Subject: Palletizing robot arm for our packing lines

Hello,

We build end-of-line packing plants for food and drink producers. We need a floor-mounted palletizing robot arm with a carton gripper, and would take 1,000 a year. The load always stays level and only has to be turned about the vertical. Pallets stand on every side of the arm, some of them close in.

The arm must carry 240 kg, gripper included, at 3,195 mm reach. The load's centre may lie 300 mm below the tool flange and 100 mm beside it. Add 50 kg of customers' equipment near the elbow. Tools mount to ISO 9409-1-125-6-M10. The gripper you supply takes one carton at a time, 380 mm wide and up to 20 kg, and must set three abreast on a 1,200 mm pallet. We need 350 cartons an hour over a 130° swing, each set down within ±1 mm.

The halls are dusty and get hosed, so IP65. The base with its connectors must stand in a 1.1 m square. Many arms go on mezzanines, so the limit is 1,300 kg with gripper. Our own cabinet stands apart and supplies 400 V drives and 24 V; there is air at 6 bar.

ISO 10218-1 applies. The end stops of the main axes must stop the rated load from full speed. Our fitters must be able to inspect the cables that flex as the arm turns on its base, while the robot stays bolted down.

Our price aim is €30,000 each, without the cabinet. I understand you have a general machine-building shop, with the usual suppliers for moulding, electronics, welding, forging, machining, sheet metal, castings and surface treatment.

Regards,
Purchasing, packing lines

## Design

**Five axes, and what the load asks of them**

The load never tilts, so I need a turn of the base, a shoulder, an elbow, a wrist that keeps the flange level, and a turn of the flange: A1, A2, A3, A5 and A6. A forearm roll would only add a drive at the far end. Levelling rods could replace the A5 drive. But the forearm has to hang steeply over a near pallet and rise for a tall stack, and I allow it 75° up to 100° down. Over 175° a parallelogram lies almost flat at both ends, so A5 gets a motor.

The link arm is 1,350 mm long, the forearm 1,220 mm. The shoulder stands 350 mm ahead of A1, the flange 280 mm ahead of A5. With the link arm 5° above level and the forearm level, that gives 350 + 1,345 + 1,220 + 280 = 3,195 mm.

That pose loads the shoulder most. At A2 the payload makes 2,354 N × 2.945 m = 6.9 kN m. With the arm's own weight and the 50 kg I estimate 13.1 kN m. A 32 N m motor through 241:1 at 85% gives 6.55 kN m, so half the weight must be balanced. A counterweight 0.6 m behind the shoulder would need 7,000 / (9.81 × 0.6) = 1,190 kg, which the mass limit rules out. I use an oil cylinder with two gas accumulators. It pulls on a crank 240 mm from A2, and its rod is furthest in with the link arm near upright, so it helps both ways. Its ring area of 2,831 mm² at 108 bar, on a lever of 230 mm, gives 7.0 kN m. The drive keeps 6.1 kN m, and about 6.4 kN m with the link arm 20 to 30° up, where the oil pulls less.

At A3 the payload makes 2,354 N × 1.6 m = 3.8 kN m of the 5.39 kN m rated, and the forearm's and wrist's own weight takes most of the rest. At A5 it makes 0.9 of 1.18 kN m. These thin margins decide the metals. Base, column and link arm are ductile iron, for stiffness; forearm and swing frame are A356 aluminium, since the same walls in iron would weigh 2.6 times as much.

**Drives**

Each joint has a bought cycloidal reducer whose two main bearings are the joint's only bearings. Two motor sizes serve five axes, which helps the price: 6.6 kW on A1 to A3, 2.4 kW on the wrist. The fastest, on A6, turns at 4,240 rpm of its 4,500.

A1 and A6 need a free centre for lines, so their motors stand beside the axis and drive hollow reducers through a spur pair. Ground flanks would cost more than ±1 mm asks for. Hobbed gears with 0.2 mm of backlash on a 145 mm pitch radius, behind a further 37.34:1, move the flange by 0.12 mm at full reach.

**Castings**

At 1,000 a year patterns pay, and the hollow shapes would take many jigged seams as weldments. All five large pieces are sand cast, with draft, and stock where they are milled; the long cores of link arm and forearm rest in their side windows. I size the aluminium for 90 MPa, as cast. The twelve M12 screws at A5 would press far more than that under their heads, so a steel ring spreads them.

**Stopping 240 kg when the control fails**

For A2 I estimate 3,608 kg m². At 101°/s that is 5.6 kJ, and the weight adds 1.0 kJ in 10° of overrun. Polyurethane takes about 10 J/cm³, so it would need 660 cm³, a block about 95 mm across and as long. I use a cup of soft aluminium, 50/30 × 56 mm, which crushes once: 1,257 mm² × 56 mm × 115 MPa × ln(56/22) = 7.6 kJ. A3 and A5 have smaller cups. A thin cap on each takes light touches.

A1 must reach every direction, so it turns ±185° and a fixed stop would block it. A dog under the column pushes a sliding block along a curved track to one of two abutments. The block of 69 × 75 × 136 mm takes 7.0 kJ. At 105°/s, which the drive could reach, an estimated 7.6 kJ would come, and the motor's brake would have to take the rest. So I rate A1 at 90°/s, which leaves 5.6 kJ and still swings 130° in 2.4 s. At 107 and 173°/s the cups of A3 and A5 would have almost nothing in hand; I rate these axes 15% slower, at 91 and 147°/s, for 28% less energy of motion. The inverters in the customer's cabinet must be set to these limits.

**Cables through a full turn**

A loop outside the base would use up the floor space. Inside, the harness lies in a spiral on a tray 696 mm across, then rises through a 100 mm sleeve on the A1 axis. If the upright 560 mm take all the twist, that is 330° a metre, against the 370° I allow the resolver cables. The motor cores bear it only without jacket and screen, so they lie loose there. A side hatch with a 170 × 96 mm window reaches loop, clamp and earth screws.

From the column the harness loops round shoulder and elbow in conduit. A6 turns ±350°, so air and valve signals cross it in a bought rotary union with a slip ring. A box behind the base holds the connectors and the resolver board.

**Gripper**

The frame and both jaws are bent 5 mm aluminium sheet. One jaw is fixed, and its fingers, 13 mm thick with pads, go down beside the carton last set; the other swings open on the free side. Two swinging jaws would need free room on both sides. Three cartons take 3 × 380 + 2 × 13 = 1,166 mm. A 63 mm air cylinder gives 1.87 kN on a 41 mm lever, and the pads sit 122 mm below the hinge, so they press with about 620 N. A 20 kg carton weighs 196 N, and a 90°/s swing at full reach adds 158 N outward, which makes a pull of 252 N. At a friction of 0.5 the two jaws hold 620 N, over twice that; a 50 mm cylinder would press with 390 N and hold only 1.5 times the pull. Whether cartons bear 620 N is to be tested. The cylinder's front end passes the jaw's hinge rod with 3 mm to spare. Turned toward the forearm, the cylinder meets it at 59° up, short of the 75° I allow, so with this gripper the controller must stop A5 before that. The valve grips without power.

**Assembly and service**

The column, with its A1 reducer, is lowered onto the base and bolted from below by eighteen M16; then the tray closes the base. A2 drive, counterbalance, A1 motor, link arm, forearm and wrist follow as finished groups, then cable clamps, gripper, connector box and cables. Changing the A1 reducer therefore means lifting the robot off the floor.

**Check against the brief**

- 240 kg at 3,195 mm, with 50 kg near the elbow: reach met, load not shown yet. The sums include the load's centre 100 mm beside the flange; 300 mm below adds nothing at rest. But the 6.4 of 6.55 kN m on A2 rests on estimated weights, and gas 10 °C colder adds 0.2; A3 has little to spare too. Before release the parts' weights have to be added up, and gas pressure or drives raised if they fall short; then to be tested.
- Level load, all-round reach: met, ±185°. Close in, with the link arm upright and A3 at 155°, the flange stands 350 + 516 + 280 = 1,146 mm from A1; how near your pallets stand is to be asked.
- Tool flange to ISO 9409-1-125-6-M10: met, six M10 and a 10 mm dowel on 125 mm, centred on 160 and 80 mm.
- 350 cartons an hour: to be tested. With full load at full reach I estimate 4,540 kg m²; at 7.4 kN m, between the 4.9 rated and 12.2 peak of A1, a 130° swing takes 2.4 s, so two take 4.8 of the 10.3 s.
- ±1 mm: the spur pair uses 0.12 mm; reducers and bending to be tested.
- 380 mm cartons, three abreast: met, 1,166 of 1,200 mm. Grip on 20 kg: by the sums over twice the pull in a fast swing; to be tested, as is what the cartons bear.
- Base in a 1.1 m square: met, 830 × 956 mm with connectors.
- 1,300 kg: met, about 1,120 kg with gripper.
- IP65: open. The A1 sleeve has no cover at its top, so hose water can reach the motor cores where they have no jacket; they also run on like this for 265 mm above it, so a removable closed hood has to be added from the column's deck to the clamp above, and then all is to be tested.
- 400 V, 24 V and 6 bar: met, for motors, for brakes, board and valve, and for the gripper's cylinder.
- End stops: to be tested by crushing cups and by a crash. By the sums the A1 block can take 7.0 kJ and gets 5.6, without the brake, as long as the inverters keep to the speed limits; A3 and A5 need theirs too. A6 has software limits only. After a full-speed hit the buffer is renewed and the reducers are checked; the aluminium under the A3 and A5 buffers may yield locally, so each needs a steel plate beneath it, which isn't in the model yet.
- ISO 10218-1: to be assessed with the customer's cabinet, which has to hold the stop circuit.
- Cable inspection: partly met. The hatch reaches the loop on the tray, but the 237 mm inside the sleeve stay hidden. With the clamp above open they can be drawn up into view: that takes 237 of the loop's 1,100 mm and leaves 863 mm for a straight way of about 215 mm. To be tried on the first robot.
- €30,000: not costed; prices for all parts and the assembly have to be gathered before release. Two motor sizes, sand castings and unground gears serve it.

design.py (build123d, millimetres) builds the pieces and their assembly, and ends with product, the parts list, where each made piece names the folder of its shop programs. Its other words: bodies: what moves as one, the first standing still; joins: how the copies of a body hold; joints: a tree, each at 0 in the pose drawn; stops: copies that meet at the end of a range; loops: pins that close a linkage; couples: gears, screws, belts and cables; followers: pushed along until they touch; order: each copy with the way it comes from, and how far; show: about six seconds of the product at work; stands: false if it is held, hung or bolted down; mounted: what a wall, door or bench holds; pushed: stays until it is moved on; yearly: how many are made in a year; spec: the ratings, loads, sizes and flows of such a product; drives: what moves each axis; tools: tool points with their payload; harnesses: wires and cables with their ends, holds and runs, cut to length. Part 1 of 5:

FILE: design.py
"""Five-axis palletizing robot, 240 kg at 3195 mm, with a carton gripper. It faces -x; its motors stand out toward -y."""
import math
from bisect import bisect
from collections import defaultdict, namedtuple
from functools import cache
from itertools import accumulate

from build123d import *


# ---------------------------------------------------------------- axes
SHOULDER_OUT, SHOULDER_UP, LINK, ARM, WRIST_OUT, WRIST_DOWN = 350, 675, 1350, 1220, 280, 250
POSE = {"A1": 0, "A2": -134, "A3": 116, "A5": 18, "A6": 0}  # A2 = -90: link arm upright; A5 = -(A2 + A3): flange level
LIMITS = {"A1": (-185, 185), "A2": (-140, -5), "A3": (0, 155), "A5": (-100, 75), "A6": (-350, 350)}
SPEEDS = {"A1": 90, "A2": 101, "A3": 91, "A5": 147, "A6": 242}  # the inverters hold A1, A3 and A5 below what their motors could do, to spare the end stops
MASTERING = {"A1": -20, "A2": -120, "A3": 110, "A5": 10, "A6": 0}  # here each reference notch stands under its gauge cartridge
PAYLOAD = 240

# ---------------------------------------------------------------- fits and stock
STOCK = 3  # machining allowance on castings
GRIND = 0.15  # grinding allowance, a side
DRAFT = 1.5
PLAY = 0.06  # a pilot is so much under its H7 seat
TIGHT = 0.05  # a pressed shank is so much over its bore
SNUG = 0.02  # and a shaft so much over its ball bearing, whose outer ring slides in its seat with as much play
END_FLOAT = 0.4  # of a centre gear between its two bearings
LEAD = 1  # lead-in chamfer
CORD, SQUEEZED = 3, 2.4  # O-ring cord, and the gap that it lies in
LIP = 0.8  # a rubber lip is pressed back so far
PILOT = 5  # a carrier enters its link so far
DOWEL, DOWEL_LENGTH = 10, 20
DOWEL_PLAY = 0.5  # in a carrier: its pilot centres it and its screws carry the torque, so the dowel only clocks its reference notch
PITCH = {3: 0.5, 4: 0.7, 5: 0.8, 6: 1, 8: 1.25, 10: 1.5, 12: 1.75, 16: 2, 20: 2.5, 24: 3}
CLEAR = {3: 3.4, 4: 4.5, 5: 5.5, 6: 6.6, 8: 9, 10: 11, 12: 13.5, 16: 17.5, 24: 26}
HEAD = {3: 5.5, 4: 7, 5: 8.5, 6: 10, 8: 13, 10: 16, 12: 18, 16: 24}
WASHER = {8: (8.4, 21, 4), 10: (10.5, 25, 4)}  # DIN 7349: under them the full preload presses 78 and 88 MPa on aluminium
KEY = {3: 2.5, 4: 3, 5: 4, 6: 5, 8: 6, 10: 8, 12: 10, 16: 14}
X, Y, Z = Vector(1, 0, 0), Vector(0, 1, 0), Vector(0, 0, 1)


# ---------------------------------------------------------------- drives
class Reducer(namedtuple("Reducer", "flange_d body_d carrier_d spigot flange out case_bolts out_bolts bore sun_d crank_r ratio rated kg gauge_angle")):
    """Two-stage cycloidal reducer. z = 0 is the face of its flange that lies on the housing, and +z points to the output. Bolts: size, count, circle, length."""
    length = property(lambda r: r.spigot + r.out)
    spur = property(lambda r: (-r.spigot - 3 - round(0.13 * r.length), -r.spigot - 3))
    discs = property(lambda r: (round(0.28 * r.length) - r.spigot, r.out - round(0.42 * r.length)))
    race = property(lambda r: round(0.12 * r.length))
    seat_d = property(lambda r: r.body_d - 2 * max(7, round(0.035 * r.body_d)))
    drain = property(lambda r: max(r.discs[1] + r.race + 2, r.flange + 7))
    seal = property(lambda r: (r.drain + 2, r.drain + 2 + max(6, round(0.075 * r.length))))
    gauge = property(lambda r: r.seal[1] + 4)  # on the dry side of the output seal
    rim = property(lambda r: max(r.out - PILOT - 3, r.gauge + 6))
    room_d = property(lambda r: r.body_d - 12)
    room = property(lambda r: 4 - r.spur[0])


REDUCERS = {
    "A1": Reducer(500, 416, 330, 56, 30, 68, (12, 30, 468, 50), (16, 18, 290, 55), 114, 158, 125, 37.34, 4900, 135, 84),
    "A2": Reducer(390, 340, 270, 48, 40, 90, (12, 24, 365, 60), (16, 18, 226, 60), 44, 36, 84, 241, 7000, 92, 150),
    "A3": Reducer(330, 284, 220, 49, 36, 82, (12, 24, 307, 65), (16, 15, 178, 60), 44, 36, 70, 221, 5390, 62, 270),
    "A5": Reducer(204, 168, 134, 33, 24, 63, (8, 16, 186, 45), (12, 12, 108, 45), 28, 24, 41, 155, 1225, 15, 90),
    "A6": Reducer(250, 210, 168, 26, 14, 42, (8, 16, 232, 35), (10, 12, 136, 25), 73, 92, 63, 36.75, 980, 17, 90)}
RING_PINS = 40
FEELER_D, FEELER_GAP = 2.5, 0.3  # the feeler of a gauge cartridge rests so far off the carrier; the mastering probe presses it on, and it drops into the notch
IN_LINE = {"A1": (0, -1), "A2": (-180, -1), "A3": (0, 1), "A5": (180, -1), "A6": (0, 1)}  # the axis' angle at which carrier and case lie alike, and the way the carrier turns from there

# A motor's z = 0 is its flange face, and its shaft points to +z. spline: module, teeth, depth in the shaft; centring: the bore at its mouth; draw: the screw that holds the pinion
Motor = namedtuple("Motor", "side length plate pilot_d bolts shaft_d stub spline centring draw socket_d stall peak kg name")
BIG = Motor(180, 290, 18, 114.3, (12, 4, 200, 40), 45, 12, (1.5, 18, 50), (32, 9), (8, 110), 23, 32, 90, 27,
            "AC servo motor 400 V 6.6 kW, 32 N m at stall, 4500 rpm at most, with shaft seal, 24 V brake and resolver")
SMALL = Motor(120, 225, 12, 95, (8, 4, 130, 30), 30, 10, (1, 18, 40), (22, 7), (6, 80), 17, 9, 28, 8.5,
              "AC servo motor 400 V 2.4 kW, 9 N m at stall, 4500 rpm at most, with shaft seal, 24 V brake and resolver")
MOTORS = {"A1": BIG, "A2": BIG, "A3": BIG, "A5": SMALL, "A6": SMALL}
MOTOR_PILOT = 4
MOTOR_RIBS = (4, 16, 8, 3)  # grooves between the cooling ribs on each side of a wrist motor: count, pitch, width, depth
MOTOR_GAP = {"A1": 202, "A2": 110, "A3": 110, "A5": 80, "A6": 108}  # from the reducer's seat to the motor's
EFFICIENCY = 0.85


class Stage(namedtuple("Stage", "module pinion wheel width web angle bolts bearing bearing_grams seal passage sunk")):
    """Spur pair ahead of a hollow reducer. angle: where the motor stands; bearing, seal: bore, outside, width; sunk: how deep the cable sleeve stands in its link."""
    centres = property(lambda s: s.module * (s.pinion + s.wheel) / 2)
    hub_d = property(lambda s: s.bearing[0] + 10)


STAGES = {"A1": Stage(2.5, 21, 116, 28, 15, 21, (8, 8, 180, 25), (130, 165, 18), 930, (110, 130, 12), 100, 12),
          "A6": Stage(2, 29, 83, 18, 10, -70, (6, 6, 108, 20), (80, 100, 10), 150, (70, 85, 8), 60, 8)}
BACKLASH, HOB_ROOM = 0.1, 13
PINION_BEARING, PINION_COLLAR = (40, 80, 18), (46, 6)  # a 6208 right behind the teeth of the A1 pinion takes their force; the collar between them: across, long
SHAFT_FLANGE = 10
SLEEVE_FLANGE_D, SLEEVE_FLANGE, SLEEVE_BOLTS, SLEEVE_FOOT_D, SEAL_TRACK = 140, 5, (6, 4, 125, 16), 78, 30
SLEEVE_PROUD = {"A1": 6, "A6": 16}

# ---------------------------------------------------------------- base
FOOT, FOOT_FLAT, FOOT_THICK = 830, 380, 30
ANCHOR_CIRCLE, ANCHOR_SPREAD, PIN_CIRCLE = 800, 12, 780
LIFT_THREAD, LIFT_SPAN = 20, (300, 770)  # for hoist rings or fork pockets, which come off once the robot stands
BELL = [(362, FOOT_THICK - 2), (334, 42, 40), (258, 168, 90), (249, 208)]
BELL_ROOM = [(328, -STOCK), (324, 24, 40), (244, 156, 60), (214, 164, 20)]
NOSE_END, NOSE_WIDTH, NOSE_WALL, NOSE_TOP = 385, 250, 16, 204
CABLE_WINDOW, CABLE_HEIGHT = 88, 100
BASE_GASKET, GASKET_RECESS = (96, 115), (116, 1.2)  # the box is drawn down on metal, which squeezes this ring by a fifth
BOX_WIDTH, BOX_HEIGHT, BOX_DEPTH, BOX_MIDDLE, BOX_WALL, BOX_FLOOR = 260, 310, 120, 195, 6, 10
BOX_RIM, GASKET, BOX_PLATE, COVER_THICK = 17, 1.5, 5, 3
TRAY_D, TRAY_UP = 696, 10  # the cable loop of A1 lies on a tray
LID_UP, LID_HEIGHT, BOX_BAR = 78, 154, 48  # two lids with a bar between them
HATCH, HATCH_WINDOW, HATCH_PLACE, HATCH_SLOPE = (220, 126), (170, 96), (303, 103), 31  # on the far side, for the cable loop, its clamp and the earth screws
BASE_CLAMP_PLACE, BASE_CLAMP_TURN, BASE_PAD_Z = (220, -70), 120, 156  # the clamp's screws look at the hatch
BASE_BRACKET, BASE_BRACKET_SPAN, BASE_BRACKET_LOW, BASE_BRACKET_FOOT = 6, (-24, 52), -46, 48

# ---------------------------------------------------------------- trailing stop of A1
# A dog plate under the reducer's flange pushes a polyurethane block along a curved track in the base, against one of two stepped abutments; the dog itself passes over their low steps.
# The block stops the rated load from full reach and speed, with no help from the brake, before it is pressed to half its length.
TRACK, TRACK_FLOOR, TRACK_WALL = (255, 341), 184, 358  # walls, floor, abutments and the keeper's seat are milled with the reducer's seat, left bare and greased
TRACK_RELIEF = 20  # the cutter runs out into both walls, so that the abutments are flat to their corners
TRAIL_RADII, TRAIL_TOP, TRAIL_HALF, TRAIL_THICK, TRAIL_TOE = (255.5, 334), 261, 16, 15, 6
DOG_RADII, DOG_NOSE, DOG_HALF, DOG_THICK, DOG_SCREWS, A1_OVERRUN = (212, 250), 300, 7.5, 15, 6, 1.5
ABUTMENT, ABUTMENT_LENGTH, KEEPER = (((253, 330), 219), ((305, 357), TRAIL_TOP)), 10, 5  # radii and top of each step
TRAIL_SWING = LIMITS["A1"][1] + A1_OVERRUN - 180 + DOG_HALF + TRAIL_HALF
TRACK_HALF = TRAIL_SWING + TRAIL_HALF
KEEPER_HALF = TRACK_HALF - 3

# ---------------------------------------------------------------- rotating column
A1_SEAT, A2_SEAT = 268, -105  # z and y of the reducers' seats
DECK = 410
DRUM = [(250, A1_SEAT - STOCK), (249, 318, 14), (232, 332, 6), (228, DECK - 6, 48), (120, DECK)]
NOTCH_WIDTH, NOTCH_ROOT, NOTCH_FLOOR = 22, 238, 282  # the notches lie between the reducer's screws
# The skirt grows out of the drum and runs into the cheek. Angle about A1, radius at its foot, and radius where it has flared out in full:
SKIRT = [(150, 222, 165), (161, 229, 255), (172, 234, 370), (184, 234, 435), (196, 234, 455), (208, 234, 465), (220, 234, 443), (231, 234, 378), (241, 234, 330), (255, 234, 285),
         (270, 234, 260), (285, 234, 251), (300, 234, 248), (312, 233, 239), (326, 222, 185)]
SKIRT_FLARE = [(315, 0), (340, 0.01), (365, 0.08), (390, 0.25), (415, 0.47), (440, 0.69), (465, 0.87), (490, 1)]  # height, and share of the flare
CHEEK_BACK, HUB_R, RIM_R, SHROUD_R = -145, 206, 188, 166
RIM_Y, RIM_SLANT = -285, (-0.22, 0.25)
CHEEK = [(0, 390), (22, 288), (45, 230), (68, 209), *((a, HUB_R) for a in range(90, 226, 27)), (248, 212), (270, 232), (292, 290), (313, 420), (327, 560), (337, 580), (348, 490)]  # angle and radius about A2
CHEEK_CROWN = [(0, 0), (0.04, 0.18), (0.15, 0.36), (0.36, 0.53), (0.62, 0.68), (0.85, 0.84), (1, 1)]  # drawn in toward the rim, and risen toward it
CHEEK_WALL, CHEEK_ROOM = 15, [(-230, 812), (200, 812), (200, 424), (-362, 424), (-362, 560)]
CHEEK_WINDOW = [(-135, 434, 20), (-5, 434, 20), (-5, 540, 20), (-135, 540, 20)]
STRUTS = [(-110, 760), (-25, 712, 200), (205, 674, 250), (335, 622, 200), (484, 590, 52), (484, 508, 48), (240, 424, 120), (150, 362, 30), (60, 362), (60, 560)]
STRUT_WINDOW = [(50, 614, 14), (300, 594, 22), (335, 560, 18), (165, 474, 22)]
STRUT_Y = (-206, -154)
LIFT_LUG, LIFT_BOSSES = (-588, 690), ((150, -180, 692), (-150, 118, 432))  # threads for three hoist rings round the column's centre of mass
TOWER = [(STOCK, 184, 24), (-34, 188, 28), (-135, 110, 50)]  # under the A1 motor: height, side and corner radius
SPARE_THREAD = (8, 12)  # for the user's hose clips; a screw blanks each off
CHEEK_BOSSES, CHEEK_BOSS_R, CHEEK_BOSS_Y, CHEEK_BOSS_D = (47, 58), 204, -256, 22  # angles about A2
POST, POST_TOP = (0, 178), 526

# ---------------------------------------------------------------- link arm: x from A2 to A3, y along the axes, z across
LINK_ROWS = [(-200, -110, 175, -200, 200, 2.6), (70, -105, 205, -197, 197, 2.7), (160, -75, 252, -186, 186, 2.9), (250, 10, 282, -168, 168, 3.2),
             (340, 92, 298, -153, 153, 3.5), (460, 124, 304, -138, 138, 3.8), (700, 132, 300, -120, 120, 3.8), (920, 134, 288, -110, 110, 3.8),
             (1080, 132, 276, -110, 110, 3.6), (1190, 112, 268, -126, 126, 3.2), (1280, 80, 258, -147, 147, 2.9), (1502, 62, 248, -152, 152, 2.8)]
LINK_ROOM = [(104, 12, 190, -174, 174, 3), (176, 14, 238, -164, 164, 2.9), (260, 50, 266, -149, 149, 3.2), (340, 111, 282, -137, 137, 3.5), (460, 139, 289, -123, 123, 3.8),
             (700, 146, 286, -106, 106, 3.8), (920, 148, 274, -96, 96, 3.8), (1080, 146, 262, -96, 96, 3.6), (1190, 140, 252, -108, 108, 3.2), (1272, 136, 240, -126, 126, 3.2)]
LINK_POCKETS = {"A2": (0, 169), "A3": (LINK, 116)}  # place and radius of the bolt pockets
LINK_JACKS = {"A2": 150, "A3": 110}  # circles of the threads that press each hub off its carrier
LINK_PLATE, LINK_WALL = 36, 14
LINK_WINDOWS, LINK_WINDOW = (400, 1000), (200, 64)
LINK_PADS, LINK_PAD_Y = (270, 1128), 292  # the clamps stand close to the windows, so that the conduit's loops bend gently
CORE_PLUG, CORE_VENT_D = 935, 32
LINK_SPARE = (-132, -98)  # from A3, on the hub's flat

# ---------------------------------------------------------------- forearm: x from A3 to A5, y up, z along the axes
A3_SEAT, A5_SEAT, ARM_PARTING = 35, 0, -25
ARM_ROWS = [(-20, -150, 158, -55, 25, 3.2), (80, -146, 164, -90, 62, 3.3), (190, -130, 166, -122, 100, 3.5), (300, -116, 156, -120, 100, 3.5), (480, -106, 138, -110, 92, 3.4),
            (700, -100, 120, -98, 80, 3.3), (930, -97, 100, -88, 64, 3.2), (1060, -96, 88, -82, 54, 3.2), (1140, -98, 84, -72, 36, 3.2), (1215, -96, 86, -62, -4, 3.2)]
ARM_WALL = 12
ELBOW_R, ELBOW_POCKET, TIP_R, TIP_POCKET = 168, 127, 110, 88
LIP_Y, LIP_SLANT = -128, (0.16, 0.3)
ARM_WINDOWS, ARM_WINDOW_D, COVER_D, COVER_BOLTS = ((430, 102), (720, 87)), 84, 126, (6, 4, 108, 16)
ARM_GROMMET_D = 88
ARM_PADS, PAD_SPAN = ((205, 174), (400, 154)), 90
ARM_BOSS, ARM_BOSS_D, ARM_BOSS_RIM = (1066, -28, -90), 88, 7
ARM_POST, ARM_PORT, ARM_PORT_D = (900, 20, 128), (112, 0, -108), 48

# ---------------------------------------------------------------- swing frame: origin in the middle of the tool flange's face
A6_SEAT = 62
WRIST_DOME = [(131, A6_SEAT - STOCK), (129, 104, 22), (104, 122, 20), (100, 148, 14)]
NECK_ROWS = [(30, -55, 100, 68, 130, 3), (95, -40, 118, 66, 160, 3), (150, 30, 122, 78, 218, 3.2), (195, 73, 119, 102, 266, 3.5), (262, 75, 117, 152, 318, 3.5)]
NECK_ROOM = [(100, 88, 104, 30, 140, 3), (124, 44, 104, 30, 172, 3), (150, 62, 104, 30, 198, 3), (176, 84, 102, 30, 218, 3)]
WRIST_HUB_R, WRIST_HUB_Y, WRIST_PLATE = 108, (68, 122), 24
WRIST_PAD = (135, 128, 165)
PRESSURE_RING = (82, 132, 5)  # spreads the heads of the A5 carrier screws on the aluminium
UNION_D, UNION_HEIGHT, UNION_CUP, UNION_PAD = 56, 62, (82, 10), (-76, 0, 156)  # rotary union for the gripper's air and signals
UNION_SLOT, UNION_FLOAT = (DOWEL + 4, DOWEL + 0.4), 2  # its stator rides on its rotor, so far over the pad; a dowel in a radial slot only keeps it from turning
TOOL_D, TOOL_RECESS, TOOL_BOLTS = 160, 80, (10, 6, 125, 25)  # ISO 9409-1-125-6-M10

# ---------------------------------------------------------------- stops
# The controller brakes ahead of each limit. A buffer that has been hit is renewed, and the reducer is checked.
# The crush buffers of A2, A3 and A5 stop the rated load from full speed, with no help from the brake.
BUFFER_CAP_WALL, BUFFER_CAP_TOP, BUFFER_CAP_STRETCH = 1.5, 2, 0.025  # a polyurethane cap is stretched over each crush buffer; it keeps dirt out, and takes a touch at jogging speed


class CrushBuffer(namedtuple("CrushBuffer", "name d bore length floor stud depth cap grams")):
    """A thick cup of soft aluminium, whose wall barrels out under a steady force. stud, depth: its screw, and how far that enters the casting; cap, grams: its cap's length and mass."""
    height = property(lambda b: b.length + BUFFER_CAP_TOP)


BUFFERS = {"A2": CrushBuffer("Shoulder buffer", 50, 30, 56, 5, 10, 15, 36, 15),
           "A3": CrushBuffer("Elbow buffer", 40, 24, 58, 7, 10, 18, 20, 8), "A5": CrushBuffer("Buffer", 30, 22, 40, 4, 8, 12, 14, 4)}
BUFFER_GAP = 4
A2_OVERRUN = 10  # beyond either limit, with the buffer crushed
A2_STOP_R, A3_STOP_R, A5_STOP_R = 228, 212, 136
LUG_R, LUG_FLARE, LUG_SWEEP = 28, 10, 120  # a stop lug: the radius of its crest, the slope of its flanks, and the angle through which its back curves away
A2_LUG, A2_LUG_LEAN, A2_LUG_ROOT = (32, -45), 50, 110  # its face in x and y of the link arm; it leans out over the reducer's flange
A2_LUG_CREST = 22  # the curve of its back starts so far ahead of its face
PROW_BUFFER_Y, PROW_CLEAR = 20, 204  # the skirt's front runs on under the shoulder, between the two stops of A2
PROW_BUTTRESS, PROW_BUTTRESS_Y = [(-190, 328), (-352, 374, 45), (-352, 476), (-190, 476)], (-100, 66)  # leads the force of both stops into the drum
PROW_ROOT = (-115, 36)  # from the cheek to this y, short of the crank pin's nut, the prow is so much thicker
PROW_STEP = (-24, 452)  # y and z: here the prow's back steps down, for the crank and its buffer
A3_BLOCK, A3_BUFFER_Y, A5_BLOCK, A5_BUFFER_Y, A5_POST_ANGLE = 52, 80, 44, 92, 52
A3_BLOCK_LENGTH, A3_BLOCK_FLANK = 54, [(55, A3_BLOCK / 2, 3), (116, A3_BLOCK / 2, 18), (126, 48, 30), (142, 84)]  # on the link arm, in y and z: it flares into the wall
A3_BLOCK_INWARD, A3_BUFFER_ROOM = 25, 28  # from the buffer's axis: to the block's inner end, and to the floor of the recess, in which the cup barrels out
A3_NOSE_R, A3_NOSE_ANGLE, A3_NOSE_Y, A3_NOSE_LEAN, A3_NOSE_ROOT, A3_LUG_ROOT = 186, 52, 115, 35, 58, 65  # with the arm stretched, a nose on the link arm's hub meets a buffer on the forearm's far side
A5_POST_DEPTH, A5_ROOT, A5_ROOT_Z = 38, 104, -58
A5_SPLAY = 20  # each side of the post is turned so far, and its buffer points along the lug's path
A5_LUG_TIP, A5_LUG_BACK = 18, (40, 80)  # how far a lug reaches past the buffer's middle, and how thick it is there and in the hub

# ---------------------------------------------------------------- counterbalance: z from its pivot along the rod, y up
PIVOT, CRANK, CRANK_R, ROD_PLANE = (440, 545), 240, 52, -85
CRANK_LAG = 4  # the crank stands so many degrees behind square to the link arm, so that rod and piston stay free while the front buffer is crushed
BORE, BARREL_D, BARREL_SPAN, ROD_D = 70, 85, (56, 466), 36
BORE_RELIEF = (BORE + 1, 18)  # at the welded end, where the hone runs out; the piston's seal stays 6 short of it
GLAND_THREAD, GLAND_IN, GLAND_OUT = 76, 38, 16  # M76 x 2
PISTON, ROD_LENGTH, ROD_THREAD, ROD_END = 30, 384, 24, 30  # M24 x 2
EYE_R, EYE_THICK, EYE_SHANK, EYE_WIDTH, EYE_KNEE = 40, 36, 75, 40, 6  # the flanks run tangent from the eye, to clear the A2 reducer
EYE_BEARING = (35, 55, 25, 20)  # GE35: bore, outside, widths of inner and outer ring
THRUST_WASHER, EYE_PLAY = (48, 60, 2), 0.5  # DIN 988; beside each eye it keeps the cylinder from rolling on its spherical bearings
PIN_SHANK, PIN_IN, PIN_SHRINK, PIN_REACH, PIN_NUT, PIN_SCREW = 60, 78, 0.09, 65, 12, 180  # shrunk in to the floor of its bore, with no step where it bends most
CAP_D, CAP_BACK, HEAD_FRONT, HEAD_EYE_R, HEAD_WEB, HEAD_STOCK = 100, 33, 68, 42, 26, 2.5  # the head: a domed cap on the barrel, with the eye behind it
STEM_D, STEM_TOP, NOZZLE_D = 44, 176, 38  # the round stem that carries the oil ports
GALLERY, PIPE_Y, GAUGE_Y, GAUGE_Z, ACCUMULATOR_Y = 41, 72, 112, 16, 150
TAIL_SLOPE, TAIL_LENGTH, TAIL_PORT, TAIL_SIDE = 25, 196, 167, 27  # a branch runs back over the eye, and carries the rear accumulator on its far side
PIPE_D, PIPE_BORE, ACCUMULATOR_D = 18, 15, 128
OIL_WAY, OIL_THREAD, GALLERY_THREAD = 14, 22, 16  # M22 and M16 x 1.5; 72 l/min at the full speed of A2 lose under 2 bar
PORT_BOSS, SEALING_RING = (32, 14), 1.5
OIL_BAR = 140  # at most, at the end of a fast full stroke; it settles to 108, and is 61 with the rod drawn in

# ---------------------------------------------------------------- gripper: origin as the swing frame's
FRAME_SPAN, FRAME_WIDTH, FRAME_DEPTH, SHEET, BEND = (-255, 195), 256, 202, 5, 8
CHORDS, BAR = (-32, -182), 18  # the trusses: the inner edges of their upper and lower chords, and the width of their bars
CYLINDER_PIN, JAW_PIN, PIN_BOSS = (262, 35), (235, -180), 18  # in x and z
JAW_CRANK, JAW_CRANK_OPEN, JAW_SWING = 145, 5, 75
JAW_STRIP, JAW_TIP, CARTON = (12, -48), -170, 380  # the jaws are combs: a cross strip with fingers
FINGERS, FINGER, JAW_PAD = (-86, 0, 86), 36, (32, 90, 8)
JAW_FACE = CARTON / 2 + JAW_PAD[2] - JAW_PIN[0]  # the pads lie flat on the carton
CROSS_ROD, SPACER_D, CYLINDER_EYE, TIE_ROD = 20, 25, 20, 70
# The fixed jaw's flat fingers go down beside the carton last set, and the swinging one opens on the free side: three cartons take 1170 of a 1200 pallet
FIXED_TOP, FIXED_ROOT, FIXED_FACE = -16, -235, JAW_PIN[0] + JAW_FACE
JAW_BUSH = (23, 7, 30, 1.5)  # outside, length, flange and its thickness

# ---------------------------------------------------------------- cable clamps to DIN 3015: bore, length, height, screw distance, screw length
CLAMPS = {"Trunk clamp": (38, 71, 58, 52, 65), "Link clamp": (42, 71, 58, 52, 65), "Deck clamp": (20, 50, 36, 33, 45), "Branch clamp": (16, 42, 33, 26, 40)}
CLAMP_WIDTH, BRACKET = 30, 10
RISER_PLACE, RISER_BRACKET, RISER_FOOT, RISER_FOOT_SPAN, RISER_CLAMPS_Y = (64, 710), 6, 102, (-58, 20), (-174, 16)  # holds the cable set high over A1: x and z; the rest from the column's post
JACKET_END = CLAMP_WIDTH / 2 + 5  # the motor cables' jackets end so far from the middle of a trunk clamp
BOARD, BOARD_POST = (170, 100), 22
BOARD_HOLES = [(x, y) for x in (-80, 0, 80) for y in (-45, 45)]
BOARD_SOCKETS = {"data": ("J1", -60), "A1": ("J2", -40), "A2": ("J3", -20), "A3": ("J4", 20), "A5": ("J5", 40), "A6": ("J6", 60)}  # along the lower edge


# ================================================================ frames
def polar(radius, angle):
    return radius * math.cos(math.radians(angle)), radius * math.sin(math.radians(angle))


def frame(origin, z=Z, x=None):
    z = Vector(z).normalized()
    return Plane(origin, x_dir=x or (X - z * z.X if abs(z.X) < 0.99 else Y), z_dir=z)


def within(outer, inner):
    """A plane that is given in another plane's coordinates."""
    return Plane(outer.location * inner.location)


def turned(at, angle):
    return Plane(at.location * Rot(0, 0, angle))


def back(at, depth=0):
    """The plane that lies so far behind another and looks the other way."""
    return Plane(at.origin - at.z_dir * depth, at.x_dir, -at.z_dir)


def heading(elevation):
    """A direction in the arm's plane, so many degrees above straight ahead."""
    ahead, up = polar(1, elevation)
    return Vector(-ahead, 0, up)


def link_at(angle):
    return Plane(SHOULDER, heading(-angle), heading(-angle - 90))


SHOULDER = Vector(-SHOULDER_OUT, 0, SHOULDER_UP)
LINK_AT = link_at(POSE["A2"])
ELBOW = SHOULDER + LINK_AT.x_dir * LINK
ARM_AT = Plane(ELBOW, heading(-POSE["A2"] - POSE["A3"]), Y)
TIP = ELBOW + ARM_AT.x_dir * ARM
WRIST_AT = frame(TIP - Vector(WRIST_OUT, 0, WRIST_DOWN))
CRANK_AT = Plane(Rot(0, CRANK_LAG, 0))  # in the link arm
ANCHOR, CRANK_PIN = Vector(PIVOT[0], ROD_PLANE, PIVOT[1]), within(LINK_AT, CRANK_AT).from_local_coords((0, ROD_PLANE, -CRANK))
BALANCE_AT, BALANCE_LENGTH = frame(ANCHOR, CRANK_PIN - ANCHOR, -Y), (CRANK_PIN - ANCHOR).length

# Each reducer's seat in the casting that carries its case and its motor
SEAT = {"A1": frame((0, 0, A1_SEAT), -Z), "A2": frame(SHOULDER + Y * A2_SEAT, Y), "A3": frame((0, 0, A3_SEAT)), "A5": frame((ARM, 0, A5_SEAT)), "A6": frame((0, 0, A6_SEAT), -Z)}
HOUSING_AT = {"A1": Plane.XY, "A2": Plane.XY, "A3": ARM_AT, "A5": ARM_AT, "A6": WRIST_AT}
# Each carrier's seat in the piece that it drives, looking at the reducer
OUTPUT = {"A1": frame((0, 0, A1_SEAT - REDUCERS["A1"].out)), "A2": frame((0, A2_SEAT + REDUCERS["A2"].out, 0), -Y), "A3": frame((LINK, A3_SEAT + REDUCERS["A3"].out, 0), -Y),
          "A5": frame((WRIST_OUT, A5_SEAT + REDUCERS["A5"].out, WRIST_DOWN), -Y), "A6": frame((0, 0, A6_SEAT - REDUCERS["A6"].out))}
DRIVEN_AT = {"A1": Plane.XY, "A2": LINK_AT, "A3": LINK_AT, "A5": WRIST_AT, "A6": WRIST_AT}
BASE_TOP = OUTPUT["A1"].origin.Z + PILOT
BOX_AT = frame((NOSE_END, 0, BOX_MIDDLE), X)
WINDOW_AT = within(BOX_AT, frame((0, -LID_UP, -GASKET_RECESS[1])))


def motor_seat(axis):
    """The face that a motor is screwed to, looking at the motor."""
    at = back(SEAT[axis], MOTOR_GAP[axis])
    return within(at, frame(polar(STAGES[axis].centres, STAGES[axis].angle))) if axis in STAGES else at


def stack(axis):
    """Heights above a hollow reducer's seat: of the centre gear, its upper bearing, the sleeve's seal and the housing's top."""
    stage = STAGES[axis]
    gear = 2 + SHAFT_FLANGE - REDUCERS[axis].spur[0]
    bearing = gear + stage.width + 3
    seal = bearing + stage.bearing[2] + 3
    return gear, bearing, seal, seal + stage.seal[2]


# ================================================================ features
def corners(points):
    """For each corner (x, y) or (x, y, radius) of an outline: the points where its arc starts, peaks and ends."""
    flat = [Vector(*p[:2]) for p in points]
    for k, point in enumerate(points):
        here = flat[k]
        if len(point) == 2:
            yield here, None, here
            continue
        a, b = (flat[k - 1] - here).normalized(), (flat[(k + 1) % len(flat)] - here).normalized()
        half = math.acos(a.dot(b)) / 2
        reach = point[2] / math.tan(half)
        yield here + a * reach, here + (a + b).normalized() * point[2] * (1 / math.sin(half) - 1), here + b * reach


def outline(points):
    arcs = list(corners(points))
    edges = [Edge.make_line(p[2], q[0]) for p, q in zip(arcs, arcs[1:] + arcs[:1]) if (p[2] - q[0]).length > 1e-6]
    face = Face(Wire(edges + [Edge.make_three_point_arc(*arc) for arc in arcs if arc[1] is not None]))
    return face if face.normal_at().Z > 0 else -face


def oblong(width, height, radius=0, at=(0, 0)):
    return [(at[0] + i * width / 2, at[1] + j * height / 2, radius)[:3 if radius else 2] for i, j in ((1, 1), (-1, 1), (-1, -1), (1, -1))]


def bellied(length, width, radius):
    """An oblong whose long sides have draft from their middle."""
    a, b, c, d = oblong(length, width, radius)
    belly = width / 2 + length / 2 * math.tan(math.radians(DRAFT))
    return [a, (0, belly), b, c, (0, -belly), d]


def band(inner, outer, start, end):
    """The outline of a piece of a ring about the origin, between two angles."""
    def arc(radius, first, last):
        return [polar(radius, first), (*polar(radius / math.cos(math.radians(end - start) / 2), (start + end) / 2), radius), polar(radius, last)]

    return arc(outer, start, end) + arc(inner, end, start)


def circle(count, diameter, start=0.5):
    return [polar(diameter / 2, 360 * (k + start) / count) for k in range(count)]


def spin(profile, at=Plane.XY, mode=Mode.ADD):
    """Revolves a closed profile (radius, z, corner radius) about a plane's z."""
    revolve(within(at, Plane.XZ) * outline(profile), Axis(at.origin, at.z_dir), mode=mode)


def solid_of(flank):
    """Closes a flank on the axis."""
    return [(0, flank[0][1]), *flank, (0, flank[-1][1])]


def ring(inside, outside, z0, z1, at=Plane.XY, mode=Mode.ADD):
    spin([(inside / 2, z0), (outside / 2, z0), (outside / 2, z1), (inside / 2, z1)], at, mode)


def prism(points, at, height, taper=0, mode=Mode.ADD):
    extrude(at * outline(points), height, taper=taper, mode=mode)


def sector(radii, span, low, high, draft=DRAFT, mode=Mode.ADD):
    """A piece of a ring about z that has these radii and angles at its foot, and leans in all round."""
    (inner, outer), (start, end), lean = radii, span, (high - low) * math.tan(math.radians(draft))
    with BuildPart() as piece:
        revolve(within(turned(Plane.XY, start - 2), Plane.XZ) * outline([(inner, low), (outer, low), (outer - lean, high), (inner + lean, high)]), Axis.Z, end - start + 4)
        for angle in (start - 90, end + 90):
            split(bisect_by=frame(Z * low, (*polar(high - low, angle), lean)), keep=Keep.BOTTOM)
    add(piece.part, mode=mode)


def boss(at, diameter, height, draft=6):
    """A cast boss under a face that is machined."""
    spin(solid_of([(diameter / 2, STOCK), (diameter / 2 + (height + STOCK) * math.tan(math.radians(draft)), -height)]), at)


def pad(at, length, width, height, draft=8):
    grown = 2 * (height + STOCK) * math.tan(math.radians(draft))
    loft([at.offset(z) * outline(bellied(length + more, width + more, 12 + more / 2)) for z, more in ((STOCK, 0), (-height, grown))], ruled=True)


def post(at, length, width, below, above, splay=0):
    """A drafted post that has these sizes in the plane, and stands so far under and over it. splay: the angle at which its sides close in toward x."""
    grown, slope = 2 * below * math.tan(math.radians(DRAFT)), math.tan(math.radians(splay))
    foot = oblong(length + grown, width + grown * math.hypot(1, slope), 4 + grown / 2)
    prism([(x, y - math.copysign(slope, y) * x, radius) for x, y, radius in foot], at.offset(-below), below + above, taper=DRAFT)


def stop_lug(at, root):
    """A round-backed lug behind a stop face. Its crest lies toward the plane's x, and its root so far the other way."""
    apex = LUG_R / math.sin(math.radians(LUG_FLARE))
    half = (apex + root) * math.tan(math.radians(LUG_FLARE))
    revolve(at * outline([(-root, -half), (apex, 0, LUG_R), (-root, half)]), Axis(at.origin - at.x_dir * (root + 5), at.y_dir), LUG_SWEEP)


def leaning(at):
    """The drafted face through an upright plane's origin."""
    slope = math.tan(math.radians(DRAFT))
    return frame(at.origin, at.z_dir + Z * slope, Z - at.z_dir * slope)


# A round face that is machined: its floor, its diameter, how high the cut stands, its lead-in, and the opening that the casting has there
Seat = namedtuple("Seat", "name at d height lead open", defaults=(STOCK + 1, 0, 0))


class Holes(namedtuple("Holes", "name at spots d depth kind through spot above fine", defaults=("drill", False, 0, 0, 0))):
    """A pattern of like holes in a plane that looks out of the metal. kind: drill, tap or ream; spot: diameter of a spot face, cut from so far above; fine: a fine pitch."""
    pitch = property(lambda h: h.fine or PITCH[h.d])
    drill_d = property(lambda h: round(h.d - h.pitch + 0.001, 1) if h.kind == "tap" else h.d - 0.2 * (h.kind == "ream"))
    drill_depth = property(lambda h: h.depth + (0 if h.through or h.kind == "drill" else 3 * h.pitch if h.kind == "tap" else 1))

    def planes(self, lift=0):
        return [within(self.at, frame((x, y, lift))) for x, y in self.spots]

    def threads(self):
        return [thread(at, self.d, self.depth, self.pitch) for at in self.planes() if self.kind == "tap"]


POINT = math.tan(math.radians(20))  # of a 140 degree drill


def thread(at, diameter, length, pitch=None, male=False):
    return {"male": male, "d": diameter, "pitch": pitch or PITCH[diameter], "from": at.origin, "to": at.origin - at.z_dir * length}


def machine(*cuts):
    """Cuts seats and holes out of the piece in hand."""
    seats, holes = [], []
    for cut in cuts:
        r = cut.d / 2
        if isinstance(cut, Seat):
            mouth = [(r, cut.height - cut.lead), (r + cut.lead + 0.5, cut.height + 0.5)] if cut.lead else [(r, cut.height)]
            seats.append(cut.at * Solid.revolve(Plane.XZ * outline(solid_of([(r, 0), *mouth])), 360, Axis.Z))
            continue
        flank = [(cut.spot / 2, cut.above), (cut.spot / 2, 0), (r, 0)] if cut.spot else [(r, cut.above)]
        flank.append((r, -cut.depth))
        if cut.drill_depth > cut.depth:
            flank += [(cut.drill_d / 2, -cut.depth), (cut.drill_d / 2, -cut.drill_depth)]
        tip = -cut.drill_depth - (0 if cut.through else POINT * cut.drill_d / 2)
        tool = Solid.revolve(Plane.XZ * outline([(0, cut.above), *flank, (0, tip)]), 360, Axis.Z)
        holes += [at * tool for at in cut.planes()]
    for tools in filter(None, (seats, holes)):
        add(tools, mode=Mode.SUBTRACT)


def clearance(holes, thickness):
    """The holes in a plate that lies on tapped ones."""
    return Holes(holes.name, holes.at.offset(thickness), holes.spots, CLEAR[holes.d], thickness, through=True)


def by_name(*cuts):
    return {cut.name: cut for cut in cuts}


def teeth(module, count, backlash=BACKLASH, grow=0):
    """Section of a 20 degree involute gear with a tooth on +x."""
    pitch, pressure = module * count / 2, math.radians(20)
    base, root, tip = pitch * math.cos(pressure), pitch - 1.25 * module + grow, pitch + module + grow
    involute = lambda radius: math.tan(a := math.acos(min(base / radius, 1))) - a
    half = lambda radius: math.degrees((math.pi * module / 2 - backlash) / (2 * pitch) + involute(pitch) - involute(radius))
    foot, edges = max(base, root), []
    for k in range(count):
        mid, following = 360 * k / count, 360 * (k + 1) / count
        for side in (-1, 1):
            edges.append(Edge.make_three_point_arc(*(polar(r, mid + side * half(r)) for r in (foot, (foot + tip) / 2, tip))))
            if foot > root:
                edges.append(Edge.make_line(*(polar(r, mid + side * half(foot)) for r in (root, foot))))
        edges.append(Edge.make_three_point_arc(*(polar(tip, mid + side * half(tip)) for side in (-1, 0, 1))))
        edges.append(Edge.make_line(polar(root, mid + half(foot)), polar(root, following - half(foot))))
    face = Face(Wire(edges))
    return face if face.normal_at().Z > 0 else -face


def section(x, y0, y1, z0, z1, fullness, mid, slope):
    """The outline across x: widest at the parting mid, from which both halves lean in by the draft."""
    y, half, edges = (y0 + y1) / 2, (y1 - y0) / 2, []
    for high in (z1 - mid, z0 - mid):
        lean = min(slope * abs(high), 0.6 * half)
        turns = [k * math.pi / 400 for k in range(401)]
        rise = [abs(math.sin(t)) ** (2 / fullness) if 0 < k < 400 else 0 for k, t in enumerate(turns)]
        fine = [Vector(x, y + (half - lean * r) * math.copysign(abs(math.cos(t)) ** (2 / fullness), math.cos(t)), mid + high * r) for t, r in zip(turns, rise)]
        run = [0, *accumulate((b - a).length for a, b in zip(fine, fine[1:]))]
        spots = [(bisect(run, s := run[-1] * k / 12) - 1, s) for k in range(1, 12)]
        points = [fine[0], *(fine[i] + (fine[i + 1] - fine[i]) * ((s - run[i]) / (run[i + 1] - run[i])) for i, s in spots), fine[-1]]
        ways = [Vector(0, -lean, way * high).normalized() * (run[-1] / 12) for way in (1, -1)]
        edges.append(Edge.make_spline(points, ways, parameters=list(range(13)), scale=False))
    return Wire(edges)


def dome(row, depth):
    x, y0, y1, z0, z1, fullness = row
    y = (y0 + y1) / 2
    return [(x + depth * (1 - math.sqrt(1 - f * f)), y + (y0 - y) * f, y + (y1 - y) * f, z0 * f, z1 * f, fullness) for f in (0.12, 0.2, 0.3, 0.4, 0.5, 0.6, 0.7, 0.8, 0.87, 0.93, 0.97, 0.99, 1)]


def even(rows):
    """Rows at even steps, on curves that pass through the given ones and never overshoot them."""
    steps = [math.hypot(b[0] - a[0], max(abs(v - u) for u, v in zip(a[1:5], b[1:5]))) for a, b in zip(rows, rows[1:])]
    rates = [[(v - u) / h for u, v in zip(a, b)] for a, b, h in zip(rows, rows[1:], steps)]
    slopes = [rates[0], *([2 * p * q / (p + q) if p * q > 0 else 0 for p, q in zip(a, b)] for a, b in zip(rates, rates[1:])), rates[-1]]
    count = min(max(round(sum(steps) / 40), 14), 40)
    for i in range(count):
        s, k = i * sum(steps) / (count - 1), 0
        while k < len(steps) - 1 and s > steps[k]:
            s, k = s - steps[k], k + 1
        t, h = s / steps[k], steps[k]
        yield [(1 + 2 * t) * (1 - t) ** 2 * a + t * (1 - t) ** 2 * h * p + t * t * (3 - 2 * t) * b + t * t * (t - 1) * h * q for a, b, p, q in zip(rows[k], rows[k + 1], slopes[k], slopes[k + 1])]


def flowing(rows, mid=None, domes=None, draft=2):
    """A smooth solid along x through rows (x, y0, y1, z0, z1, fullness); domes: how deep its two ends are rounded."""
    if domes:
        rows = dome(rows[0], domes[0]) + rows[1:-1] + dome(rows[-1], -domes[1])[::-1]
    return Solid.make_loft([section(*row, (row[3] + row[4]) / 2 if mid is None else mid, math.tan(math.radians(draft))) for row in even(rows)])


# ================================================================ what every joint asks of its two castings
def passage_d(axis):
    """The cored way from a motor to its gears; that of A1 is bored out for the pinion's bearing."""
    return PINION_BEARING[1] - 2 * (STOCK + 1) if axis == "A1" else MOTORS[axis].shaft_d + 36


def pinion_span(axis):
    top = MOTOR_GAP[axis] - stack(axis)[0]
    return top - STAGES[axis].width - 1, top + 1


PINION_SHOULDER = pinion_span("A1")[0] - PINION_COLLAR[1]

def case_cuts(axis):
    """Seats and holes for a reducer's case and its motor."""
    r, m, at, motor_at = REDUCERS[axis], MOTORS[axis], SEAT[axis], motor_seat(axis)
    (size, count, across, length), (motor_size, _, motor_across, motor_length) = r.case_bolts, m.bolts
    pilot, passage = MOTOR_PILOT + SQUEEZED, passage_d(axis)
    cuts = [Seat(f"{axis} reducer face", at, r.flange_d + 14, open=r.room_d),
            Seat(f"{axis} reducer bore", at.offset(-r.spigot - SQUEEZED), r.body_d, r.spigot + SQUEEZED, LEAD, r.room_d - 2),
            Holes(f"{axis} case screws", at, circle(count, across), size, length - r.flange + 2 * PITCH[size], "tap"),
            Seat(f"{axis} motor face", motor_at, round(1.38 * m.side), open=passage),
            Seat(f"{axis} motor pilot", motor_at.offset(-pilot), m.pilot_d, pilot, LEAD, passage),
            Holes(f"{axis} motor screws", motor_at, circle(4, motor_across), motor_size, motor_length - m.plate + 2 * PITCH[motor_size], "tap")]
    if axis in STAGES:
        stage, (_, bearing, seal, top) = STAGES[axis], stack(axis)
        cored, floor = stage.seal[0] + 2, at.offset(-bearing - stage.bearing[2] - END_FLOAT)
        cuts += [Seat(f"{axis} bearing seat", floor, stage.bearing[1] + SNUG * (axis == "A1"), stage.bearing[2] + END_FLOAT - 1, LEAD, cored),
                 Seat(f"{axis} relief for the inner ring", floor.offset(-1), stage.bearing[1] - 8, 1, open=cored),
                 Seat(f"{axis} seal face", back(at, top), stage.seal[1] + 14, open=cored),
                 Seat(f"{axis} seal seat", back(at, seal), stage.seal[1], stage.seal[2], LEAD, cored),
                 Seat(f"{axis} way for the sleeve", back(at, seal - 2), cored + 2 * STOCK, 2, open=cored)]
    if axis == "A1":
        _, outside, width = PINION_BEARING
        mouth = PINION_SHOULDER - width - 3
        cuts += [Seat("Way for the pinion bearing", motor_at.offset(-mouth), outside + 10, mouth - pilot, open=passage),
                 Seat("Pinion bearing seat", motor_at.offset(-mouth - width - 7), outside + SNUG, width + 7, LEAD, passage)]
    return cuts


def dowel_spot(axis):
    _, count, across, _ = REDUCERS[axis].out_bolts
    return [(across / 2 - (14 if across / count < 16 else 0), 0)]


def output_cuts(axis, plate, above):
    """Seat, dowel and bolt holes for a reducer's carrier, in a plate of that thickness; above: the depth of the spot faces, if any."""
    r, at = REDUCERS[axis], OUTPUT[axis]
    size, count, across, _ = r.out_bolts
    sealing = [] if axis in STAGES else [Seat(f"{axis} O-ring seat", at.offset(-SQUEEZED), r.bore + 10, SQUEEZED)]
    return [Seat(f"{axis} carrier seat", at, r.carrier_d, PILOT, LEAD), *sealing,
            Holes(f"{axis} dowel", at, dowel_spot(axis), DOWEL, DOWEL_LENGTH / 2, "ream"),
            Holes(f"{axis} carrier screws", back(at, plate), circle(count, across), CLEAR[size], plate, through=True, spot=bool(above) * (HEAD[size] + 2), above=above)]


def gear_room(axis):
    """The cast hollow behind a reducer, and the way from it to the motor."""
    r, at = REDUCERS[axis], back(SEAT[axis])
    flank = [(r.room_d / 2 + 1.5, -STOCK - 1), (r.room_d / 2 - 1, r.room, 5)]
    passage, reach = passage_d(axis) / 2, MOTOR_GAP[axis] - r.room + 1
    if axis in STAGES:
        stage, (gear, bearing, _, top) = STAGES[axis], stack(axis)
        wheel, cored = stage.module * (stage.wheel + 2) / 2 + 5, stage.seal[0] / 2 + 1
        flank[1:] = [(r.room_d / 2 - 1, bearing + 1, 30)] if axis == "A1" else [flank[1], (wheel + 1, r.room), (wheel, bearing + 1, 4)]
        flank += [(cored + 1, bearing + 1), (cored, top + STOCK + 1)]
    spin(solid_of(flank), at)
    spin(solid_of([(passage + 2, STOCK + 1), (passage, -reach)]), motor_seat(axis))


def seal_boss(axis):
    """The boss for a sleeve's seal, and the room over it."""
    at, diameter = back(SEAT[axis], stack(axis)[3]), STAGES[axis].seal[1]
    spin(solid_of([(diameter / 2 + 8, STOCK - 1), (diameter / 2 + 10, 70)]), at, Mode.SUBTRACT)
    boss(at, diameter + 10, 14, draft=25)


def plug_holes(name, at, spots, depth):
    return Holes(name, at, spots, 10, depth, "tap", True, above=1, fine=1)


def clamp_holes(name, at, clamp):
    return Holes(name, at, [(side * CLAMPS[clamp][3] / 2, 0) for side in (-1, 1)], 6, 13, "tap")


def pin_cuts(name, at, above):
    """Face, bore and through screw for a pin of the counterbalance."""
    head = PIN_SCREW - PIN_NUT - PIN_REACH - EYE_BEARING[2] / 2
    return [Seat(f"{name} face", at, 2 * CRANK_R + 8), Seat(f"{name} bore", at.offset(-PIN_IN), PIN_SHANK, PIN_IN, LEAD, PIN_SHANK - 12),
            Holes(f"{name} screw", back(at, head), [(0, 0)], CLEAR[12], head - PIN_IN, through=True, spot=20, above=above)]


def pin_room(at):
    spin(solid_of([(PIN_SHANK / 2 - STOCK, STOCK + 1), (PIN_SHANK / 2 - STOCK - 2, STOCK - PIN_IN, 4)]), at)


def earth_cuts(at, diameter, spots):
    """A bare face with a screw of its own for each earth wire."""
    return [Seat("Earth face", at, diameter), Holes("Earth screws", at, spots, 6, 14, "tap")]


def buffer_hole(name, at, axis):
    return Holes(name, at, [(0, 0)], BUFFERS[axis].stud, BUFFERS[axis].depth + 3, "tap")


def spare_threads(at, spots):
    return Holes("Spare threads", at, spots, SPARE_THREAD[0], SPARE_THREAD[1] + 2, "tap")


# ================================================================ base
SLEEVE_AT = {axis: OUTPUT[axis].offset(-stage.sunk) for axis, stage in STAGES.items()}
BASE_CLAMP = frame((*BASE_CLAMP_PLACE, CABLE_HEIGHT), polar(1, BASE_CLAMP_TURN), Z)
BRACKET_FOOT = frame((BASE_PAD_Z - CABLE_HEIGHT, sum(BASE_BRACKET_SPAN) / 2, 16 - BASE_BRACKET_FOOT), -X, Y)
BASE_PAD = within(BASE_CLAMP, BRACKET_FOOT)
HATCH_FACE = frame((0, *HATCH_PLACE), (0, *polar(1, HATCH_SLOPE)))
TRAY_SEAT = frame((0, 0, TRAY_UP), -Z)
BOX_BOLT_SPAN = (170, 72)
BOX_BOLTS = Holes("Box screws", BOX_AT, oblong(*BOX_BOLT_SPAN, at=(0, -LID_UP)), 8, 15, "tap")
BASE_CUTS = by_name(
    *output_cuts("A1", 33, 8),
    Seat("Sleeve seat", SLEEVE_AT["A1"], SLEEVE_FLANGE_D, STAGES["A1"].sunk, LEAD, 104),
    Holes("Sleeve screws", SLEEVE_AT["A1"], circle(*SLEEVE_BOLTS[1:3]), 6, 13, "tap"),
    Holes("Anchor bolts", frame((0, 0, FOOT_THICK - 2)), [polar(ANCHOR_CIRCLE / 2, 45 + 90 * k + side * ANCHOR_SPREAD) for k in range(4) for side in (-1, 1)], CLEAR[24], FOOT_THICK - 2, through=True, spot=48, above=4),
    Holes("Locating pins", frame((0, 0, FOOT_THICK)), circle(2, PIN_CIRCLE), 20, FOOT_THICK, "ream", True),
    Holes("Levelling screws", frame((0, 0, FOOT_THICK)), [(x, y) for x in (-90, 90) for y in (-388, 388)], 10, FOOT_THICK, "tap", True),
    Holes("Drain holes", frame((0, 0, BASE_TOP)), circle(4, 400), 9, BASE_TOP - BELL_ROOM[-1][1], through=True),
    Holes("Lifting threads", frame((0, 0, FOOT_THICK)), oblong(*LIFT_SPAN), LIFT_THREAD, FOOT_THICK, "tap", True),
    Seat("Top", frame((0, 0, BASE_TOP)), 2 * BELL[-1][0] + 4, open=REDUCERS["A1"].carrier_d - 2),
    Holes("Keeper screws", frame((0, 0, NOSE_TOP)), [polar(TRACK_WALL - 8, k * (KEEPER_HALF - 4)) for k in (-1, 0, 1)], 6, 13, "tap"),
    Holes("Hatch screws", HATCH_FACE, oblong(HATCH[0] - 26, HATCH[1] - 36), 6, 11, "tap"),
    Seat("Bracket pad", BASE_PAD, 86), Holes("Bracket screws", BASE_PAD, circle(2, 44, 0), 8, 16, "tap"),
    Seat("Tray recess", TRAY_SEAT, TRAY_D + 2, TRAY_UP, LEAD, 2 * BELL_ROOM[1][0]), Holes("Tray screws", TRAY_SEAT, circle(6, TRAY_D - 20), 6, 12, "tap"),
    Seat("Gasket recess", WINDOW_AT, *GASKET_RECESS), Seat("Cable window", WINDOW_AT.offset(-33), CABLE_WINDOW, 33, 2), BOX_BOLTS)


@cache
def base_room():
    inner, rear = NOSE_WIDTH / 2 - NOSE_WALL, NOSE_END - 22
    with BuildPart() as room:
        spin([(0, -STOCK), *BELL_ROOM, (54, BELL_ROOM[-1][1], 12), (52, BASE_TOP + STOCK), (0, BASE_TOP + STOCK)])
        prism([(120, -inner), (rear, -inner, 16), (rear, inner, 16), (120, inner)], frame((0, 0, -STOCK)), BELL_ROOM[-1][1] + STOCK, taper=2)
        sector((150, BELL_ROOM[1][0] - 2), (4 - TRACK_HALF - ABUTMENT_LENGTH, TRACK_HALF + ABUTMENT_LENGTH - 4), -STOCK, BELL_ROOM[-1][1])
        prism(oblong(*HATCH_WINDOW, 20), back(HATCH_FACE), 50)
        with BuildPart(mode=Mode.SUBTRACT):
            pad(BASE_PAD, 72, 32, 12)
    return room.part


@cache
def base_casting():
    half, flat, end, side, reach = FOOT / 2, FOOT_FLAT / 2, NOSE_END + STOCK, NOSE_WIDTH / 2, TRACK_HALF + ABUTMENT_LENGTH
    with BuildPart() as base:
        foot = [(*tuple(Vector(half, y).rotate(Axis.Z, 90 * k))[:2], 110) for k in range(4) for y in (-flat, flat)]
        prism(foot, frame((0, 0, -STOCK)), FOOT_THICK + STOCK, taper=3)
        fillet(base.edges().group_by(Axis.Z)[-1], 6)
        spin(solid_of(BELL))
        prism([(150, -side), (end + 4, -side, 16), (end + 4, side, 16), (150, side)], frame((0, 0, 10)), NOSE_TOP - 10, taper=1.2)
        sector((200, TRACK_WALL + 5), (-reach - 1.5, reach + 1.5), 10, NOSE_TOP)
        for radii, top in ABUTMENT:
            for span in ((TRACK_HALF - 2, reach), (-reach, 2 - TRACK_HALF)):
                sector(radii, span, NOSE_TOP, top)
        sector((TRACK[0] - 3, TRACK_WALL), (1 - TRACK_HALF, TRACK_HALF - 1), NOSE_TOP, TRAIL_TOP, -DRAFT, Mode.SUBTRACT)
        sector((TRACK[1] - 2 * STOCK, TRACK_WALL - 1), (-KEEPER_HALF, KEEPER_HALF), NOSE_TOP, NOSE_TOP + STOCK)
        sector((TRACK[0] + STOCK + 0.5, TRACK[1] - STOCK - 0.5), (1.2 - TRACK_HALF, TRACK_HALF - 1.2), TRACK_FLOOR + STOCK, NOSE_TOP + STOCK, -DRAFT, Mode.SUBTRACT)
        with BuildPart():
            prism(oblong(HATCH[0] + 16, 200, 12, (0, 270)), frame((0, 0, 10)), 158, taper=2)
            split(bisect_by=HATCH_FACE, keep=Keep.BOTTOM)
        add(base_room(), mode=Mode.SUBTRACT)
    return base.part


def abutment(side):
    """On the track's floor, with x outward along the face of an abutment."""
    return turned(frame((0, 0, TRACK_FLOOR)), side * TRACK_HALF)


def make_base():
    with BuildPart() as base:
        add(base_casting())
        split(bisect_by=Plane.XY, keep=Keep.TOP)
        prism(oblong(BOX_WIDTH + 20, BOX_HEIGHT + 10), BOX_AT, 10, mode=Mode.SUBTRACT)
        prism(band(*TRACK, 1 - TRACK_HALF, TRACK_HALF - 1), frame((0, 0, TRACK_FLOOR)), TRAIL_TOP - TRACK_FLOOR, mode=Mode.SUBTRACT)
        prism(band(TRACK[1] - 1, TRACK_WALL, -KEEPER_HALF - 1, KEEPER_HALF + 1), frame((0, 0, NOSE_TOP)), STOCK, mode=Mode.SUBTRACT)
        for side in (-1, 1):
            relief = oblong(TRACK[1] - TRACK[0] + TRACK_RELIEF, TRACK_RELIEF, TRACK_RELIEF / 2, (sum(TRACK) / 2, -side * TRACK_RELIEF / 2))
            prism(relief, abutment(side), TRAIL_TOP - TRACK_FLOOR, mode=Mode.SUBTRACT)
        machine(*BASE_CUTS.values())
    return base.part


# ================================================================ rotating column
PIVOT_FACE = frame(ANCHOR - Y * PIN_REACH, Y)
LIFT_FACES = [frame((LIFT_LUG[0], A2_SEAT - 30, LIFT_LUG[1]), -X), *map(frame, LIFT_BOSSES)]


def at_stop(angle, face):
    """Where a face of the link arm lies when A2 stands at this angle."""
    return within(link_at(angle), face)


# The link arm's buffer strikes the front of the column's prow, and the crank strikes the buffer on its back; both a degree beyond the limit.
# The prow stands clear of crank and rod eye until the buffer is crushed
LINK_BUFFER = frame((*A2_LUG, A2_STOP_R), -X, (0, *polar(1, 90 + A2_LUG_LEAN)))
PROW_FRONT = at_stop(LIMITS["A2"][1] + 1, back(LINK_BUFFER, -BUFFERS["A2"].height))
PROW_BACK = at_stop(LIMITS["A2"][0] - 1, within(CRANK_AT, frame((-CRANK_R - BUFFERS["A2"].height, PROW_BUFFER_Y, -A2_STOP_R), X, Y)))
PROW_BEHIND_EYE = at_stop(LIMITS["A2"][0] - A2_OVERRUN, within(CRANK_AT, frame((-EYE_R - 5, 0, -CRANK), X, Y)))
POST_FACE = frame((*POST, POST_TOP))
DECK_CLAMP = frame((-90, 70, DECK + 14))
COLUMN_CUTS = by_name(
    *case_cuts("A1"), *case_cuts("A2"),
    *(Holes(f"Lifting thread {k}", at, [(0, 0)], LIFT_THREAD, 30, "tap") for k, at in enumerate(LIFT_FACES, 1)),
    *pin_cuts("Pivot", PIVOT_FACE, 4),
    Seat("Post face", POST_FACE, 90), Holes("Bracket screws", POST_FACE, [(-22, 0), (22, 0)], 8, 16, "tap"),
    Seat("Clamp pad", DECK_CLAMP, 80), clamp_holes("Clamp screws", DECK_CLAMP, "Deck clamp"),
    plug_holes("A1 oil plugs", frame((0, 0, DECK)), [polar(108, angle) for angle in (105, 200, 295)], 24),
    plug_holes("A2 oil plugs", motor_seat("A2"), [(0, 106), (0, -106)], 38),
    spare_threads(frame(SHOULDER + Y * CHEEK_BOSS_Y, -Y), [polar(CHEEK_BOSS_R, angle) for angle in CHEEK_BOSSES]),
    buffer_hole("Buffer", PROW_BACK, "A2"))


def side_view(y):
    """A plane for outlines in x and z, looking toward -y."""
    return frame((0, y, 0), -Y)


def cheek(wall=0):
    """The column's upright: it sweeps from the drum up to the slanted rim round the A2 motor."""
    wires = []
    for drawn, risen in CHEEK_CROWN:
        points = []
        for angle, radius in CHEEK:
            inset = wall * radius / HUB_R
            (x, z), (rim_x, rim_z) = polar(radius + (RIM_R - radius) * drawn - inset, angle), polar(RIM_R - inset, angle)
            rim_y = RIM_Y + RIM_SLANT[0] * rim_x + RIM_SLANT[1] * rim_z
            points.append(SHOULDER + Vector(x, CHEEK_BACK + (rim_y + wall / 3 - CHEEK_BACK) * risen, z))
        start = len(points) // 2
        angles = [angle for angle, _ in CHEEK[start:]] + [angle + 360 for angle, _ in CHEEK[:start + 1]]
        wires.append(Wire([Edge.make_spline(points[start:] + points[:start], periodic=True, parameters=angles)]))
    return Solid.make_loft(wires)


def struts():
    with BuildPart() as rear:
        prism(STRUTS, side_view(STRUT_Y[1]), STRUT_Y[1] - STRUT_Y[0])
        prism(STRUT_WINDOW, side_view(STRUT_Y[1]), STRUT_Y[1] - STRUT_Y[0], mode=Mode.SUBTRACT)
        fillet(rear.edges().filter_by(Plane.XZ), 12)
    return rear.part


def skirt_section(z, share):
    flank = Edge.make_spline([(*polar(foot + (top - foot) * share, angle), z) for angle, foot, top in SKIRT], parameters=[angle for angle, *_ in SKIRT])
    return Wire([flank, Edge.make_line(flank @ 1, flank @ 0)])


def buttress():
    near, far = PROW_BUTTRESS_Y
    with BuildPart() as rib:
        prism(PROW_BUTTRESS, side_view(far), far - near)
        fillet(rib.edges().filter_by(Plane.XZ), 14)
    return rib.part


def skirt():
    """Blends drum and cheek. Behind the cheek it is cut down to the deck, all but the prow."""
    def on(face, z):
        return face.origin.X - (z - face.origin.Z) * face.z_dir.Z / face.z_dir.X, z

    foot, top, deck = SKIRT_FLARE[0][0], SKIRT_FLARE[-1][0] + 1, DECK - 8
    (root_y, root_more), (step_y, step_z) = PROW_ROOT, PROW_STEP
    with BuildPart() as blend:
        add([Solid.make_loft([skirt_section(*row) for row in SKIRT_FLARE]), buttress()])
        prism([on(PROW_FRONT, foot), on(PROW_FRONT, top), (-FOOT, top), (-FOOT, foot)], side_view(CHEEK_BACK), -FOOT, mode=Mode.SUBTRACT)
        for y, more in ((CHEEK_BACK, root_more), (root_y, 0)):
            face = PROW_BEHIND_EYE.offset(more)
            prism([(*on(face, deck), 50), on(face, top), (FOOT, top), (FOOT, deck)], side_view(y), -FOOT, mode=Mode.SUBTRACT)
        prism([(*on(PROW_BACK, deck - 3), 12), on(PROW_BACK, step_z), (-FOOT, step_z), (-FOOT, top), (FOOT, top), (FOOT, deck - 3)], side_view(step_y), -FOOT, mode=Mode.SUBTRACT)
        ring(0, 2 * PROW_CLEAR, 0, FOOT, SEAT["A2"], Mode.SUBTRACT)
    return blend.part
